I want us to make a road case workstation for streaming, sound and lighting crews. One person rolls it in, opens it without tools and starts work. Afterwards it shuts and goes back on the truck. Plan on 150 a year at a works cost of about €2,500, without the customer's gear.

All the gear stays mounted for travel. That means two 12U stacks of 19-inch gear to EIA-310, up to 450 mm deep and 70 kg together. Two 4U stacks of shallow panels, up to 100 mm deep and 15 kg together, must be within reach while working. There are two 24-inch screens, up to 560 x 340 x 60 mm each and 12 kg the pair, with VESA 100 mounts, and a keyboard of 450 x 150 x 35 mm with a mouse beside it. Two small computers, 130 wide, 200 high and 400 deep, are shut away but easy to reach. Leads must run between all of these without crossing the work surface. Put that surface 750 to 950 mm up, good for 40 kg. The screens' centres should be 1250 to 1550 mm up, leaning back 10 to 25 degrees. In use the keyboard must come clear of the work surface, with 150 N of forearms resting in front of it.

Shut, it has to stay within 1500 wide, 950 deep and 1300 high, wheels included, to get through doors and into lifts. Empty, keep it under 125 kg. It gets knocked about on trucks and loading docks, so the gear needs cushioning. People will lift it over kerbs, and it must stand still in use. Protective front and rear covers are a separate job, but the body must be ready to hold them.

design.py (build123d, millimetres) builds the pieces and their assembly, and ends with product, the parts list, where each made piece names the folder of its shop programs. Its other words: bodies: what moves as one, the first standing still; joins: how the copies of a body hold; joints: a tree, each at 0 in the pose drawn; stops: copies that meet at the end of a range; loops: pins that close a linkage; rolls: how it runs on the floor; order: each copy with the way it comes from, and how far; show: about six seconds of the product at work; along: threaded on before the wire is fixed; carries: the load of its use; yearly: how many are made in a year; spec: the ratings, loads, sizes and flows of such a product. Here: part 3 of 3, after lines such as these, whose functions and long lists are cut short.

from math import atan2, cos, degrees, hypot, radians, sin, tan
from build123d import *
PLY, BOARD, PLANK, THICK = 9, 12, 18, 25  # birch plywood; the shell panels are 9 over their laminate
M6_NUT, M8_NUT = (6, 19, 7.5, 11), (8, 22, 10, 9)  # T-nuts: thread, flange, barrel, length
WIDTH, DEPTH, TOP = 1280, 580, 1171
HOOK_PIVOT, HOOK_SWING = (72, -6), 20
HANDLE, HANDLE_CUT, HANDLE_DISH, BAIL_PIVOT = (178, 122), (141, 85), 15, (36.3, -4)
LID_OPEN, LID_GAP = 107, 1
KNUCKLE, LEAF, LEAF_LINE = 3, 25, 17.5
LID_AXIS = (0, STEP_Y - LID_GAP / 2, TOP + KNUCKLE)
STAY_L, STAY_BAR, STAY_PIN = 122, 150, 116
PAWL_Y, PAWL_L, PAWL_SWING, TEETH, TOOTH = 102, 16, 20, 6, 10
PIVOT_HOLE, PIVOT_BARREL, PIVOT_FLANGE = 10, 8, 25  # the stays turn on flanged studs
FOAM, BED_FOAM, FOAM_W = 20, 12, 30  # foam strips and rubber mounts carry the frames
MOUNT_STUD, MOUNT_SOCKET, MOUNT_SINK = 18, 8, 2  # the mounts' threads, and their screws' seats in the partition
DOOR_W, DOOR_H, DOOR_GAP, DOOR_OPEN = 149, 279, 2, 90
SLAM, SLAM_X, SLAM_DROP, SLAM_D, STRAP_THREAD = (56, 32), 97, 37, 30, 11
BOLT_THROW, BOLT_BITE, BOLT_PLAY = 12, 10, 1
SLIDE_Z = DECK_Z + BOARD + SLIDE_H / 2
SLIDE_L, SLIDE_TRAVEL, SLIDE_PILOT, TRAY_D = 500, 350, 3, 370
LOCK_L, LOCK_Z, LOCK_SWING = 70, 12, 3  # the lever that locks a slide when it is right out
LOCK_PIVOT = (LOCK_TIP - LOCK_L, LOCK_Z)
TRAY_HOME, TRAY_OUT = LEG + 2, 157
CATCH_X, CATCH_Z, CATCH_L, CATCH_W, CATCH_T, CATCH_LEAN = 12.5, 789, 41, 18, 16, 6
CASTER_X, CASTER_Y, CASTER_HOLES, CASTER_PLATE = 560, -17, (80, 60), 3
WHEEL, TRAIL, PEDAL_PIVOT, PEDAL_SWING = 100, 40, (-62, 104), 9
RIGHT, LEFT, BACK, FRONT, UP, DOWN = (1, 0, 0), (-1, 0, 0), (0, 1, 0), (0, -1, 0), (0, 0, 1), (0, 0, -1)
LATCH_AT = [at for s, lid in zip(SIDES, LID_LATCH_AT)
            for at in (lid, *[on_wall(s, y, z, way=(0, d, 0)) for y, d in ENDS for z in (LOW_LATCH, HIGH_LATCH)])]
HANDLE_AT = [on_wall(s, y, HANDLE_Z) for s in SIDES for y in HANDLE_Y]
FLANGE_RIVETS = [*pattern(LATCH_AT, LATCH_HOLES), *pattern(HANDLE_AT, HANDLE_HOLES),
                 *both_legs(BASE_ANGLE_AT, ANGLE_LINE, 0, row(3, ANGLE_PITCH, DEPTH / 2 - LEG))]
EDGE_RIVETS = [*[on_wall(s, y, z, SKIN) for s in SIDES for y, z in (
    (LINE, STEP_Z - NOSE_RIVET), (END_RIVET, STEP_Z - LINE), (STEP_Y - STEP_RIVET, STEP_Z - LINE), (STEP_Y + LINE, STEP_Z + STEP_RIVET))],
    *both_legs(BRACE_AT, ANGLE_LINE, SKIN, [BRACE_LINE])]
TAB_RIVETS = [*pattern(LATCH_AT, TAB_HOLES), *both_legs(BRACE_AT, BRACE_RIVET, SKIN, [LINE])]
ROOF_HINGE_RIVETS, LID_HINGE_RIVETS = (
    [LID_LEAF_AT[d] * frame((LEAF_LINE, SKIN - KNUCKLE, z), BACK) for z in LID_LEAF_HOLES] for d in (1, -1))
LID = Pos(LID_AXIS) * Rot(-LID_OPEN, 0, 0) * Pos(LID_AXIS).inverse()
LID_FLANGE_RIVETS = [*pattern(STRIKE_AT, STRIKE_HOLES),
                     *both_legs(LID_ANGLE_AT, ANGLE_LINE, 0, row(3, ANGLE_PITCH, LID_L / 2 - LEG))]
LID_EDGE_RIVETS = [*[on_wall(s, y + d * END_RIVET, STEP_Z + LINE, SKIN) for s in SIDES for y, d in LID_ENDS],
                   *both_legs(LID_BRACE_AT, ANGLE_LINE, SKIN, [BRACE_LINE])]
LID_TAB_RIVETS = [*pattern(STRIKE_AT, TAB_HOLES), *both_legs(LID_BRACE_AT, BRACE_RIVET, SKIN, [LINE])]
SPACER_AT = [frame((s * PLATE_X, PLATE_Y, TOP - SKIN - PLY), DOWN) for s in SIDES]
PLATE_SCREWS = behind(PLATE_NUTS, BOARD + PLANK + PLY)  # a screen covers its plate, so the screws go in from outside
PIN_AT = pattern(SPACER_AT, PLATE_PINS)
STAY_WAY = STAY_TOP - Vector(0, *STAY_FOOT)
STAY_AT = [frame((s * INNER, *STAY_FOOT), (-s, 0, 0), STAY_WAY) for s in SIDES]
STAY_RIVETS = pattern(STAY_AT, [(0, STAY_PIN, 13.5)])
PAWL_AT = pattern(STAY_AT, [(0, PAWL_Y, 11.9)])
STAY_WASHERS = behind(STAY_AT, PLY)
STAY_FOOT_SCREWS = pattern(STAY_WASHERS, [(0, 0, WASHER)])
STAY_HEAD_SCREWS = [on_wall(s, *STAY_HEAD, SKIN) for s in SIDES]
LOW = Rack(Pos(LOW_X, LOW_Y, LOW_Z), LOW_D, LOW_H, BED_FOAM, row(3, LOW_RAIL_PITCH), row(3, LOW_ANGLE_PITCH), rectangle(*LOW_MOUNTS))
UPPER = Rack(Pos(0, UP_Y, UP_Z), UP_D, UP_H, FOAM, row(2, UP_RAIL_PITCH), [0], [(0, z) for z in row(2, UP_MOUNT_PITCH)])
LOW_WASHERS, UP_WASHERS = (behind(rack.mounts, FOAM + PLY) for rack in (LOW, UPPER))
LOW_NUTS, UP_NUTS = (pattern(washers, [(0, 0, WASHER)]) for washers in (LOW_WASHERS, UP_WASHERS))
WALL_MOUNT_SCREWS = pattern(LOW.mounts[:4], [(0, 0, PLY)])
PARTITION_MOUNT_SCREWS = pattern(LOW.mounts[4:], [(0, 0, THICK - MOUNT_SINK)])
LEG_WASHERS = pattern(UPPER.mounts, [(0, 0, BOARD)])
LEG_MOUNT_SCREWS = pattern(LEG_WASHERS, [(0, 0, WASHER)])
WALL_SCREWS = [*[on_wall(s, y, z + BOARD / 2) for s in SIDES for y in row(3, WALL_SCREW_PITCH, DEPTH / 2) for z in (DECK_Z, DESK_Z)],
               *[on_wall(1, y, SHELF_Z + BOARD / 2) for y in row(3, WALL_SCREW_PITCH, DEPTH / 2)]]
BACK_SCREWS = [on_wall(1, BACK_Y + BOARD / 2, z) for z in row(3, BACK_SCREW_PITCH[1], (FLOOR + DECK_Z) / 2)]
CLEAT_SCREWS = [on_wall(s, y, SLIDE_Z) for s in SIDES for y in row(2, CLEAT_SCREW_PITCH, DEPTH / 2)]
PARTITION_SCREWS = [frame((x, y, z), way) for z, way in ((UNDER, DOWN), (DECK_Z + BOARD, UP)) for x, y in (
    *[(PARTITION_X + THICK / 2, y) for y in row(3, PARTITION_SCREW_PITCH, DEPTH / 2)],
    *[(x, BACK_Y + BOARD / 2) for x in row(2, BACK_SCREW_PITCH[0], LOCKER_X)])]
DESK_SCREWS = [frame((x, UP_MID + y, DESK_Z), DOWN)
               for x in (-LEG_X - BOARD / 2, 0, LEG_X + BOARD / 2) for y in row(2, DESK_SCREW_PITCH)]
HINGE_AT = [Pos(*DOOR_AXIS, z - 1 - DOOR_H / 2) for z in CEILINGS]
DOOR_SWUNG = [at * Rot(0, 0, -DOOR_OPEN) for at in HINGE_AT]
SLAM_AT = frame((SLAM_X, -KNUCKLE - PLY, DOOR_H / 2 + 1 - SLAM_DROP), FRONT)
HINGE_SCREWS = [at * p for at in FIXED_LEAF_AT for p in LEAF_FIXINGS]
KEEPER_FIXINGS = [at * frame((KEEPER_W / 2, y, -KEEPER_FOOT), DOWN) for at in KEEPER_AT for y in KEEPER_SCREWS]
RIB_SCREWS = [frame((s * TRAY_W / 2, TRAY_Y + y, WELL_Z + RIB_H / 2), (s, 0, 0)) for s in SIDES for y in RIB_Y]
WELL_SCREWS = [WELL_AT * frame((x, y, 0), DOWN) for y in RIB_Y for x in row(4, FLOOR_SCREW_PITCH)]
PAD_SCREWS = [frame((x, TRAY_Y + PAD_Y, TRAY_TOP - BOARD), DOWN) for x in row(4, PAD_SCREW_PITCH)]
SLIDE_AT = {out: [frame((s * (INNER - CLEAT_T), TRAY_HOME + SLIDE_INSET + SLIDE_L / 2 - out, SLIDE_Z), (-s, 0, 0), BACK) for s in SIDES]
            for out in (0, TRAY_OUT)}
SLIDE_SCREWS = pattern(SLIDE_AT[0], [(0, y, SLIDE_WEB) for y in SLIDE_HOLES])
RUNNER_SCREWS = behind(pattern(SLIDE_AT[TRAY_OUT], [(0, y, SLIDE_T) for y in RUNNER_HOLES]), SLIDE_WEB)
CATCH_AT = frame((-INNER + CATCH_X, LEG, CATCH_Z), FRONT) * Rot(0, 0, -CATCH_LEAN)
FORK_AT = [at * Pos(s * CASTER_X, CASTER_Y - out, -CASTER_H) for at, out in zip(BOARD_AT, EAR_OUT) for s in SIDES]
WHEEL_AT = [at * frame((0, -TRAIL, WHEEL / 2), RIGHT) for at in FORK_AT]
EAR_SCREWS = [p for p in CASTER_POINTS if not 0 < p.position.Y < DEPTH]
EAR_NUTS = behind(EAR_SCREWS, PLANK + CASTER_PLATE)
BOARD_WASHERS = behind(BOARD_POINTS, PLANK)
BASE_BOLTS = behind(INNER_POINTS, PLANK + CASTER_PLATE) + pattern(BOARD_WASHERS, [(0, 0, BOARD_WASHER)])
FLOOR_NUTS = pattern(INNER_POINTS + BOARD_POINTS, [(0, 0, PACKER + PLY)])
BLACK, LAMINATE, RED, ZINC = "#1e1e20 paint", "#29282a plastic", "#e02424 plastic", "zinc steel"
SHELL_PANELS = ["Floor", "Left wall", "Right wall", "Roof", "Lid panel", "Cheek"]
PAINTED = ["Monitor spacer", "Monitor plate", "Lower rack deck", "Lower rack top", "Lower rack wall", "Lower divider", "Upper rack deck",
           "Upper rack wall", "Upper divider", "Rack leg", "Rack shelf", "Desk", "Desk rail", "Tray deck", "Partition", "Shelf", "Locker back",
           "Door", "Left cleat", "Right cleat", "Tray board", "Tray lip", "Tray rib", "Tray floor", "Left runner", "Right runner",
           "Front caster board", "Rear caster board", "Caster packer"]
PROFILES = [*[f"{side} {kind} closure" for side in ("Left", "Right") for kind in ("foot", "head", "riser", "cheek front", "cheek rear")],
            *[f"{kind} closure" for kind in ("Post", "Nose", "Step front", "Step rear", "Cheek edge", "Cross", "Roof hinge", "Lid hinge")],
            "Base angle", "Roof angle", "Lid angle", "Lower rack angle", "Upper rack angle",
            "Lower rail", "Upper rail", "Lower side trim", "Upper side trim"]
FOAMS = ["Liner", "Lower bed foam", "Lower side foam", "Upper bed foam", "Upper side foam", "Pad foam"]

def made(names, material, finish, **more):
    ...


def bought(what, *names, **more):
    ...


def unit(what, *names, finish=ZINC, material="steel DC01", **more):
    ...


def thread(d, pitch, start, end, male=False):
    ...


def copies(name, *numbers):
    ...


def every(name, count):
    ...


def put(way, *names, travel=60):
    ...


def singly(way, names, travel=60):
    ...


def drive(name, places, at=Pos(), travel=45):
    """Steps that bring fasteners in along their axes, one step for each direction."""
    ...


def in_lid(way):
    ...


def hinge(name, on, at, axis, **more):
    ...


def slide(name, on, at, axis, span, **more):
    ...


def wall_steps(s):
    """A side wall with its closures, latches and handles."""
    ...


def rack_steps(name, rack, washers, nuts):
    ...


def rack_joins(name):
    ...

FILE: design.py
SIDE_NAMES, DOOR_NAMES = ((1, "left"), (2, "right")), ((1, "lower"), (2, "upper"))
DOOR_MORE = degrees(atan2(DOOR_GAP, KNUCKLE + PLY))  # the door's edge meets the partition
EAR_RIGHT, EAR_LEFT = ([i for i, p in enumerate(EAR_NUTS, 1) if s * (p.position.X % (2 * CASTER_X) - CASTER_X) > 0] for s in (1, -1))  # of their kingpins
LATCH_NAMES = [f"{side} {which} latch" for _, side in SIDE_NAMES for which in ("lid", "lower front", "upper front", "lower rear", "upper rear")]
STAY = "ratchet lid stay with thumb release, 130 to 225, 1.5 kN, with M8 pivot studs"
STAY_PARTS = ("Stay channel", "Stay bar", "Stay pawl", "Stay foot", "Stay head")
PAWLS_OUT = {f"{side} pawl": PAWL_SWING for _, side in SIDE_NAMES}
LOCKS_OUT = {f"{side} slide lock": LOCK_SWING for _, side in SIDE_NAMES}
HOOKS_OUT = {f"{side} lid latch": HOOK_SWING for _, side in SIDE_NAMES}

UNLATCHED = {**HOOKS_OUT, "lower bolt": BOLT_THROW, "upper bolt": BOLT_THROW}
LATCHED = dict.fromkeys(UNLATCHED, 0)

product = {
    "name": "Flight case workstation",
    "yearly": 150,
    "pieces": {
        **made(SHELL_PANELS, "plywood", LAMINATE), **made(PAINTED, "plywood", BLACK), **made(["Pad board"], "plywood", "birch"),
        **made(["Centre block"], "beech", BLACK), **made(FOAMS, "foam", "#3a3a3d foam"),
        **made(["Pad cover"], "leather", "#2c2c2f plastic"),
        **made(PROFILES, "aluminium 6063-T6", "aluminium"),
        **made(["Lower long trim", "Upper long trim"], "aluminium 6063-T6", "aluminium", folder="long_trim"),
        **made(["Keeper", "Tray catch"], "PETG", RED), **made(["Desk bar"], "mild steel S235", BLACK),
        **made(["Lower rail strip", "Upper rail strip"], "mild steel S235", "blackened steel"),
        **unit("recessed butterfly latch 118 x 110", "Latch dish", "Latch hook"),
        **unit("recessed strike for a butterfly latch 118 x 66", "Strike"),
        **unit("recessed sprung handle 178 x 122", "Handle dish", "Handle bail"),
        **unit("recessed sprung handle 178 x 122", "Handle grip", finish="black rubber", material="rubber"),
        **unit("flight case corner brace 48 x 40", "Brace", "Lid brace"),
        **unit("piano hinge 50 x 1.5 x 1160", "Roof leaf", "Lid leaf"),
        **unit("piano hinge 50 x 1.5 x 270", "Partition leaf", "Door leaf", finish="blackened steel"),
        **unit(STAY, *STAY_PARTS[:3]), **unit(STAY, *STAY_PARTS[3:], threads=[thread(8, 1.25, [0, 0, -PIVOT_BARREL], [0, 0, 5])]),
        **unit("lock-out ball slide 53 x 19 x 500, 350 travel, 110 kg a pair", "Slide body", "Slide rail", "Slide lock"),
        **unit("flush slam latch", "Slam latch", finish="black plastic", material="PA6",
               threads=[thread(4, 0.7, [0, 0, -SLAM_D], [0, 0, STRAP_THREAD - SLAM_D])]),
        **unit("flush slam latch", "Slam cup", finish="black plastic", material="PA6"),
        **unit("flush slam latch", "Slam bolt"), **unit("clamp strap for a flush slam latch", "Slam strap"),
        **unit("braked swivel caster 100 mm, 150 kg", "Caster plate", "Caster fork", "Caster pedal"),
        **unit("braked swivel caster 100 mm, 150 kg", "Wheel hub", finish="aluminium", material="aluminium A380"),
        **unit("braked swivel caster 100 mm, 150 kg", "Tyre", finish="#c47a1e plastic", material="TPU"),
        **unit("rubber mount 20 x 20, M6 x 18 stud, M6 x 8 socket", "Lower mount", "Upper mount", finish="black rubber", material="rubber NR",
               threads=[thread(6, 1, [0, 0, 0], [0, 0, -MOUNT_SOCKET]), thread(6, 1, [0, 0, -FOAM], [0, 0, -FOAM - MOUNT_STUD], True)]),
        **unit("pronged T-nut M6", "Plate T-nut", threads=[thread(6, 1, [0, 0, 0], [0, 0, -M6_NUT[3]])]),
        **unit("pronged T-nut M8", "Floor T-nut", threads=[thread(8, 1.25, [0, 0, 0], [0, 0, -M8_NUT[3]])]),
        **bought("RIVET 4x10.5", "Flange rivet", "Lid flange rivet", "Door rivet", "Lower angle rivet", "Upper angle rivet"),
        **bought("RIVET 4x6.5", "Stay rivet"),  # the stay's end stop, which comes set in it
        **bought("RIVET 4x12", "Edge rivet", "Lid edge rivet"),
        **bought("RIVET 4x13.5", "Tab rivet", "Lid tab rivet", "Roof hinge rivet", "Lid hinge rivet"),
        **bought("RIVET 4x11", "Lower rail rivet", "Upper rail rivet"),
        **bought("RIVET 4x29", "Lower divider rivet", "Upper divider rivet"),
        **bought("TAPPING 3.5x16", "Hinge screw"), **bought("TAPPING 3.5x25", "Keeper screw"), **bought("TAPPING 3.5x32", "Wall screw", "Desk screw"),
        **bought("TAPPING 3.5x25", "Cleat screw", finish="blackened steel"), **bought("TAPPING 3.5x32", "Back screw", finish="blackened steel"),
        **bought("TAPPING 4.2x22", "Slide screw"), **bought("TAPPING 4.2x19", "Runner screw"),
        **bought("TAPPING 4.8x45", "Catch screw"),
        **unit("wave spring washer 5.3 x 10, 2 free, 50 N at 1", "Catch washer", material="spring steel"),
        **bought("WOOD 3.5x35", "Partition screw"), **bought("WOOD 3.5x45", "Rib screw"), **bought("WOOD 3.5x20", "Pad screw"),
        **bought("WOOD 3.5x30", "Tray floor screw"), **bought("ISO2338 8x26", "Plate pin"),
        # Machine screws that have no lock nut carry a thread-locking patch
        **bought("ISO7045 M4x12", "Strap screw"),
        **bought("ISO7380 M8x12", "Stay foot screw", "Stay head screw", finish=ZINC), **bought("ISO7089 M8", "Stay washer"),
        **bought("ISO7380 M6x16", "Wall mount screw", finish="blackened steel"),
        **bought("ISO7380 M6x20", "Leg mount screw", finish="blackened steel"),
        **bought("ISO7380 M6x30", "Partition mount screw", finish="blackened steel"),
        **bought("ISO7089 M6", "Lower mount washer", "Upper mount washer", "Leg washer"),
        **bought("ISO7040 M6", "Lower mount nut", "Upper mount nut"),
        **bought("ISO10642 M6x35", "Plate screw", finish=ZINC), **unit("heavy washer DIN 7349, 8.4 x 21 x 4", "Board washer"),
        **bought("ISO10642 M8x35", "Ear screw", finish=ZINC), **bought("ISO7040 M8", "Ear nut"), **bought("ISO4017 M8x35", "Base bolt"),
    },
    "bodies": {
        "case": ["Floor-1"],
        "lid": ["Lid panel-1", "Lid leaf-1", "Cross closure-4", "Lid hinge closure-1",
                *[f"{side} cheek {end} closure-1" for side in ("Left", "Right") for end in ("front", "rear")],
                *[copy for name, count in {
                    "Cheek": 2, "Cheek edge closure": 4, "Lid angle": 2, "Lid brace": 4, "Strike": 2, "Monitor spacer": 2, "Monitor plate": 2,
                    "Plate pin": 4, "Plate screw": 8, "Plate T-nut": 8, "Stay head": 2, "Stay head screw": 2,
                    "Lid flange rivet": len(LID_FLANGE_RIVETS), "Lid edge rivet": len(LID_EDGE_RIVETS),
                    "Lid tab rivet": len(LID_TAB_RIVETS), "Lid hinge rivet": len(LID_HINGE_RIVETS),
                }.items() for copy in every(name, count)]],
        **{f"{side} stay": [f"Stay channel-{i}", f"Stay rivet-{i}"] for i, side in SIDE_NAMES},
        **{f"{side} stay bar": [f"Stay bar-{i}"] for i, side in SIDE_NAMES},
        **{f"{side} pawl": [f"Stay pawl-{i}"] for i, side in SIDE_NAMES},
        **{name: [f"Latch hook-{i}"] for i, name in enumerate(LATCH_NAMES, 1)},
        **{f"handle {i}": [f"Handle bail-{i}", f"Handle grip-{i}"] for i in range(1, 5)},
        "tray": ["Tray board-1", "Tray lip-1", "Left runner-1", "Right runner-1", "Pad board-1", "Pad foam-1", "Pad cover-1",
                 "Tray floor-1", *every("Tray rib", 2), *every("Rib screw", 4), *every("Tray floor screw", 8),
                 *every("Slide rail", 2), *every("Runner screw", 6), *every("Pad screw", 4)],
        **{f"{side} slide lock": [f"Slide lock-{i}"] for i, side in SIDE_NAMES},
        "catch": ["Tray catch-1"],
        **{f"{which} door": [*[f"{name}-{i}" for name in ("Door", "Door leaf", "Slam latch", "Slam strap", "Strap screw")],
                             *copies("Door rivet", *range(4 * i - 3, 4 * i + 1))] for i, which in DOOR_NAMES},
        **{f"{which} bolt": [f"Slam bolt-{i}", f"Slam cup-{i}"] for i, which in DOOR_NAMES},
        **{f"swivel {i}": [f"Caster fork-{i}"] for i in range(1, 5)},
        **{f"brake {i}": [f"Caster pedal-{i}"] for i in range(1, 5)},
        **{f"wheel {i}": [f"Wheel hub-{i}", f"Tyre-{i}"] for i in range(1, 5)},
    },
    "joins": [
        *rack_joins("Lower"), *rack_joins("Upper"),
        *[[nut, "Floor-1", "press"] for nut in every("Floor T-nut", len(FLOOR_NUTS))],
        *[[f"Plate T-nut-{i}", f"Monitor plate-{(i + 3) // 4}", "press"] for i in range(1, 9)],
        *[[f"Plate pin-{i}", f"Monitor spacer-{(i + 1) // 2}", "glue"] for i in range(1, 5)],
        *[[rib, panel, "glue"] for rib in every("Tray rib", 2) for panel in ("Tray board-1", "Tray floor-1")],
        *[[a, b, "glue"] for a, b in (
            ("Monitor spacer-1", "Lid panel-1"), ("Monitor spacer-2", "Lid panel-1"),
            ("Desk rail-1", "Desk-1"), ("Desk rail-1", "Tray deck-1"),
            ("Liner-1", "Left wall-1"), ("Liner-2", "Right wall-1"), ("Shelf-1", "Partition-1"), ("Locker back-1", "Partition-1"),
            ("Rack shelf-1", "Rack leg-1"), ("Rack shelf-1", "Rack leg-2"), ("Rack shelf-1", "Centre block-1"),
            ("Left cleat-1", "Tray deck-1"), ("Right cleat-1", "Tray deck-1"),
            ("Tray lip-1", "Tray board-1"), ("Left runner-1", "Tray board-1"), ("Right runner-1", "Tray board-1"),
            ("Pad foam-1", "Pad board-1"), ("Pad cover-1", "Pad board-1"), ("Pad cover-1", "Pad foam-1"))],
    ],
    "joints": [
        hinge("lid", "case", LID_AXIS, RIGHT, range=[0, LID_OPEN], after={**HOOKS_OUT, **PAWLS_OUT}, holds_by=["Stay pawl-1", "Stay channel-1"]),
        *[hinge(f"{side} stay", "case", at.position, RIGHT) for (_, side), at in zip(SIDE_NAMES, STAY_AT)],
        *[hinge(f"{side} stay bar", "lid", (LID * at).position, RIGHT) for (_, side), at in zip(SIDE_NAMES, STAY_HEAD_SCREWS)],
        *[hinge(f"{side} pawl", f"{side} stay bar", at.position, -at.z_axis.direction, range=[0, PAWL_SWING],
                holds_by=[f"Stay pawl-{i}", f"Stay bar-{i}"]) for (i, side), at in zip(SIDE_NAMES, PAWL_AT)],
        *[hinge(name, "case", (at * Pos(0, *HOOK_PIVOT)).position, -at.x_axis.direction, range=[0, HOOK_SWING],
                holds_by=[f"Latch hook-{i}", f"Latch dish-{i}"]) for i, (name, at) in enumerate(zip(LATCH_NAMES, LATCH_AT), 1)],
        # A spring lays each bail flat when the hand lets go
        *[hinge(f"handle {i}", "case", (at * Pos(0, *BAIL_PIVOT)).position, -at.x_axis.direction, range=[0, 90], holds_by="hand")
          for i, at in enumerate(HANDLE_AT, 1)],
        slide("tray", "case", (0, DEPTH / 2, SLIDE_Z), FRONT, [-TRAY_OUT, SLIDE_TRAVEL - TRAY_OUT], after=LOCKS_OUT),
        *[hinge(f"{side} slide lock", "tray", (at * Pos(0, *LOCK_PIVOT)).position, at.x_axis.direction, range=[0, LOCK_SWING],
                holds_by=[f"Slide lock-{i}", f"Slide rail-{i}"]) for (i, side), at in zip(SIDE_NAMES, SLIDE_AT[TRAY_OUT])],
        hinge("catch", "case", CATCH_AT.position, BACK, range=[-4.5 - CATCH_LEAN, 90 - CATCH_LEAN], after={"tray": -TRAY_OUT},
              holds_by=["Catch washer-1", "Tray catch-1"]),
        *[hinge(f"{which} door", "case", at.position, UP, range=[-DOOR_MORE, DOOR_OPEN], after={f"{which} bolt": BOLT_THROW})
          for (_, which), at in zip(DOOR_NAMES, HINGE_AT)],
        *[slide(f"{which} bolt", f"{which} door", (at * SLAM_AT).position, -at.x_axis.direction, [0, BOLT_THROW])
          for (_, which), at in zip(DOOR_NAMES, DOOR_SWUNG)],
        *[hinge(f"swivel {i}", "case", at.position, UP) for i, at in enumerate(FORK_AT, 1)],
        *[hinge(f"wheel {i}", f"swivel {i}", at.position, RIGHT) for i, at in enumerate(WHEEL_AT, 1)],
        *[hinge(f"brake {i}", f"swivel {i}", (at * Pos(0, *PEDAL_PIVOT)).position, at.x_axis.direction, range=[0, PEDAL_SWING],
                holds_by=[f"Caster pedal-{i}", f"Caster fork-{i}"]) for i, at in enumerate(FORK_AT, 1)],
    ],
    "loops": [{"between": [f"{side} stay bar", f"{side} stay"], "type": "slot", "at": (at * Pos(0, y, 10)).position, "axis": RIGHT,
               "along": STAY_WAY.normalized()} for (_, side), at in zip(SIDE_NAMES, STAY_AT) for y in (STAY_PIN, STAY_PIN - 30)],
    "stops": [
        {"joint": "lid", "at": 0, "between": ["Stay bar-1", "Stay rivet-1"]},
        {"joint": "lid", "at": LID_OPEN, "between": ["Cheek edge closure-1", "Step front closure-1"]},
        *[{"joint": f"{which} door", "at": DOOR_OPEN, "between": [f"Door-{i}", f"Keeper-{i}"]} for i, which in DOOR_NAMES],
    ],
    "rolls": {"along": BACK, "wheels": [[f"wheel {i}", f"Tyre-{i}"] for i in range(1, 5)]},
    "order": [
        {"put": ["Floor-1"]}, *drive("Floor T-nut", FLOOR_NUTS), put(FRONT, "Cross closure-1"), put(BACK, "Cross closure-2"),
        wall_steps(-1), put(LEFT, "@Left side"),
        rack_steps("Lower", LOW, LOW_WASHERS, LOW_NUTS), put((1, 0, 1), "@Lower rack", travel=900),
        *drive("Wall mount screw", WALL_MOUNT_SCREWS),
        put(RIGHT, "Partition-1", travel=300), *drive("Partition mount screw", PARTITION_MOUNT_SCREWS),
        put(RIGHT, "Locker back-1", travel=300), put(RIGHT, "Shelf-1", travel=300),
        put(RIGHT, "Tray deck-1", travel=1400), *drive("Partition screw", PARTITION_SCREWS),
        put(DOWN, *every("Keeper", 2)), *drive("Keeper screw", KEEPER_FIXINGS),
        put(UP, "Left cleat-1", "Right cleat-1", travel=30),
        put(RIGHT, "Slide body-1"), put(LEFT, "Slide body-2"), *drive("Slide screw", SLIDE_SCREWS),
        put(UP, "Desk rail-1", "Desk bar-1", travel=100),
        {"group": "desk", "steps": [
            {"put": ["Rack shelf-1"]}, put(DOWN, "Centre block-1"),
            rack_steps("Upper", UPPER, UP_WASHERS, UP_NUTS), put(UP, "@Upper rack"),
            put(LEFT, "Rack leg-1"), put(RIGHT, "Rack leg-2"), *drive("Leg washer", LEG_WASHERS), *drive("Leg mount screw", LEG_MOUNT_SCREWS),
            put(DOWN, "Desk-1"), *drive("Desk screw", DESK_SCREWS)]},
        put((1, 0, 1), "@desk", travel=900),
        {"group": "roof", "steps": [{"put": ["Roof-1"]}, put(FRONT, "Roof hinge closure-1"), put(BACK, "Cross closure-3")]},
        put(UP, "@roof"), wall_steps(1), put(RIGHT, "@Right side"),

        *drive("Wall screw", WALL_SCREWS), *drive("Cleat screw", CLEAT_SCREWS), *drive("Back screw", BACK_SCREWS),
        put(DOWN, *every("Base angle", 2)), put(UP, *every("Roof angle", 2)),
        put(DOWN, *copies("Brace", 1, 2, 3, 4)), put(UP, *copies("Brace", 5, 6, 7, 8)),
        *drive("Flange rivet", FLANGE_RIVETS), *drive("Edge rivet", EDGE_RIVETS), *drive("Tab rivet", TAB_RIVETS),
        put(RIGHT, "Liner-1", travel=20), put(LEFT, "Liner-2", travel=20),
        put(DOWN, *every("Caster packer", 2)), put(DOWN, "Front caster board-1", "Rear caster board-1"), *drive("Board washer", BOARD_WASHERS),
        *[put(DOWN, *[f"{p}-{i}" for p in ("Caster plate", "Caster fork", "Caster pedal", "Wheel hub", "Tyre")]) for i in range(1, 5)],

        *drive("Base bolt", BASE_BOLTS), *singly(RIGHT, copies("Ear nut", *EAR_RIGHT), 20),
        *singly(LEFT, copies("Ear nut", *EAR_LEFT), 20), *drive("Ear screw", EAR_SCREWS),
        {"group": "tray", "steps": [
            {"put": ["Pad board-1"]}, put(UP, "Pad foam-1"), put(UP, "Pad cover-1"), put(DOWN, "Tray board-1"), *drive("Pad screw", PAD_SCREWS),
            put(DOWN, "Left runner-1", "Right runner-1"), put(FRONT, "Tray lip-1"),
            put(DOWN, *every("Tray rib", 2)), *drive("Rib screw", RIB_SCREWS), put(DOWN, "Tray floor-1"), *drive("Tray floor screw", WELL_SCREWS),
            put(LEFT, "Slide rail-1", "Slide lock-1"), put(RIGHT, "Slide rail-2", "Slide lock-2"), *drive("Runner screw", RUNNER_SCREWS)]},
        put(FRONT, "Tray catch-1"), put(FRONT, "Catch washer-1"), put(FRONT, "Catch screw-1"),
        *[step for i, which in DOOR_NAMES for step in (
            {"group": f"{which} door", "steps": [
                {"put": [f"Door-{i}"]}, put(LEFT, f"Slam latch-{i}"), put(FRONT, f"Slam bolt-{i}"), put(LEFT, f"Slam cup-{i}"),
                put(RIGHT, f"Slam strap-{i}"), put(RIGHT, f"Strap screw-{i}"),
                put(RIGHT, f"Door leaf-{i}", f"Partition leaf-{i}"), put(RIGHT, *copies("Door rivet", *range(4 * i - 3, 4 * i + 1)))]},
            put(FRONT, f"@{which} door"))],
        *drive("Hinge screw", HINGE_SCREWS), put(FRONT, "@tray", travel=SLIDE_L),
        {"group": "lid", "steps": [
            {"put": ["Lid panel-1"]}, put(in_lid(FRONT), "Cross closure-4"), put(in_lid(BACK), "Lid hinge closure-1"),
            *[step for i, side, out in ((1, "Left", LEFT), (2, "Right", RIGHT)) for step in (
                put(out, f"Cheek-{i}"), put(in_lid(FRONT), f"{side} cheek front closure-1"), put(in_lid(BACK), f"{side} cheek rear closure-1"),
                put(in_lid(DOWN), *copies("Cheek edge closure", 2 * i - 1, 2 * i)), put(out, f"Strike-{i}"))],
            put(in_lid(UP), *every("Lid angle", 2)), put(in_lid(UP), *every("Lid brace", 4)),
            *drive("Lid flange rivet", LID_FLANGE_RIVETS, LID), *drive("Lid edge rivet", LID_EDGE_RIVETS, LID),
            *drive("Lid tab rivet", LID_TAB_RIVETS, LID),
            *drive("Monitor spacer", SPACER_AT, LID), *drive("Plate pin", PIN_AT, LID),
            *[step for i in (1, 2) for step in (
                {"group": f"plate {i}", "steps": [
                    {"put": [f"Monitor plate-{i}"]}, put(in_lid(DOWN), *copies("Plate T-nut", *range(4 * i - 3, 4 * i + 1)))]},
                put(in_lid(DOWN), f"@plate {i}"))],
            *drive("Plate screw", PLATE_SCREWS, LID),
            put(BACK, "Lid leaf-1", "Roof leaf-1"), *drive("Lid hinge rivet", LID_HINGE_RIVETS, LID)]},
        put(UP, "@lid"), *drive("Roof hinge rivet", ROOF_HINGE_RIVETS),  # these are set with the lid shut
        *[put(way, *[f"{part}-{i}" for part in STAY_PARTS], travel=30) for i, way in ((1, RIGHT), (2, LEFT))],
        *drive("Stay rivet", STAY_RIVETS), *drive("Stay washer", STAY_WASHERS),
        *drive("Stay foot screw", STAY_FOOT_SCREWS), *drive("Stay head screw", STAY_HEAD_SCREWS, LID),
    ],
    "show": [
        {"move": {"tray": -TRAY_OUT, **UNLATCHED, **PAWLS_OUT, **LOCKS_OUT}, "seconds": 0.7},
        {"move": {"lid": LID_OPEN, "lower door": DOOR_OPEN, "upper door": DOOR_OPEN, "catch": 90 - CATCH_LEAN}, "seconds": 1.4},
        {"move": {**LATCHED, "handle 3": 90, "handle 4": 90}, "seconds": 0.4},
        {"move": {"roll": 200}, "seconds": 0.6},
        {"move": {**UNLATCHED, "handle 3": 0, "handle 4": 0, "brake 1": PEDAL_SWING, "brake 2": PEDAL_SWING}, "seconds": 0.4},
        {"move": {"lid": 0, "lower door": 0, "upper door": 0, "catch": 0}, "seconds": 1.4},
        {"move": {"tray": SLIDE_TRAVEL - TRAY_OUT, **LATCHED, **dict.fromkeys(PAWLS_OUT, 0)}, "seconds": 1},
        {"move": dict.fromkeys(LOCKS_OUT, 0), "seconds": 0.2},
    ],
    "carries": [{"on": ["Desk-1"], "newtons": 500}, {"on": ["Tray board-1"], "newtons": 200},
                {"on": ["Lower rack deck-1"], "newtons": 800}, {"on": ["Upper rack deck-1"], "newtons": 200},
                {"on": every("Monitor plate", 2), "newtons": 150}],
    "spec": {"mates": [["Monitor plate-1", "VESA 100"]]},
}
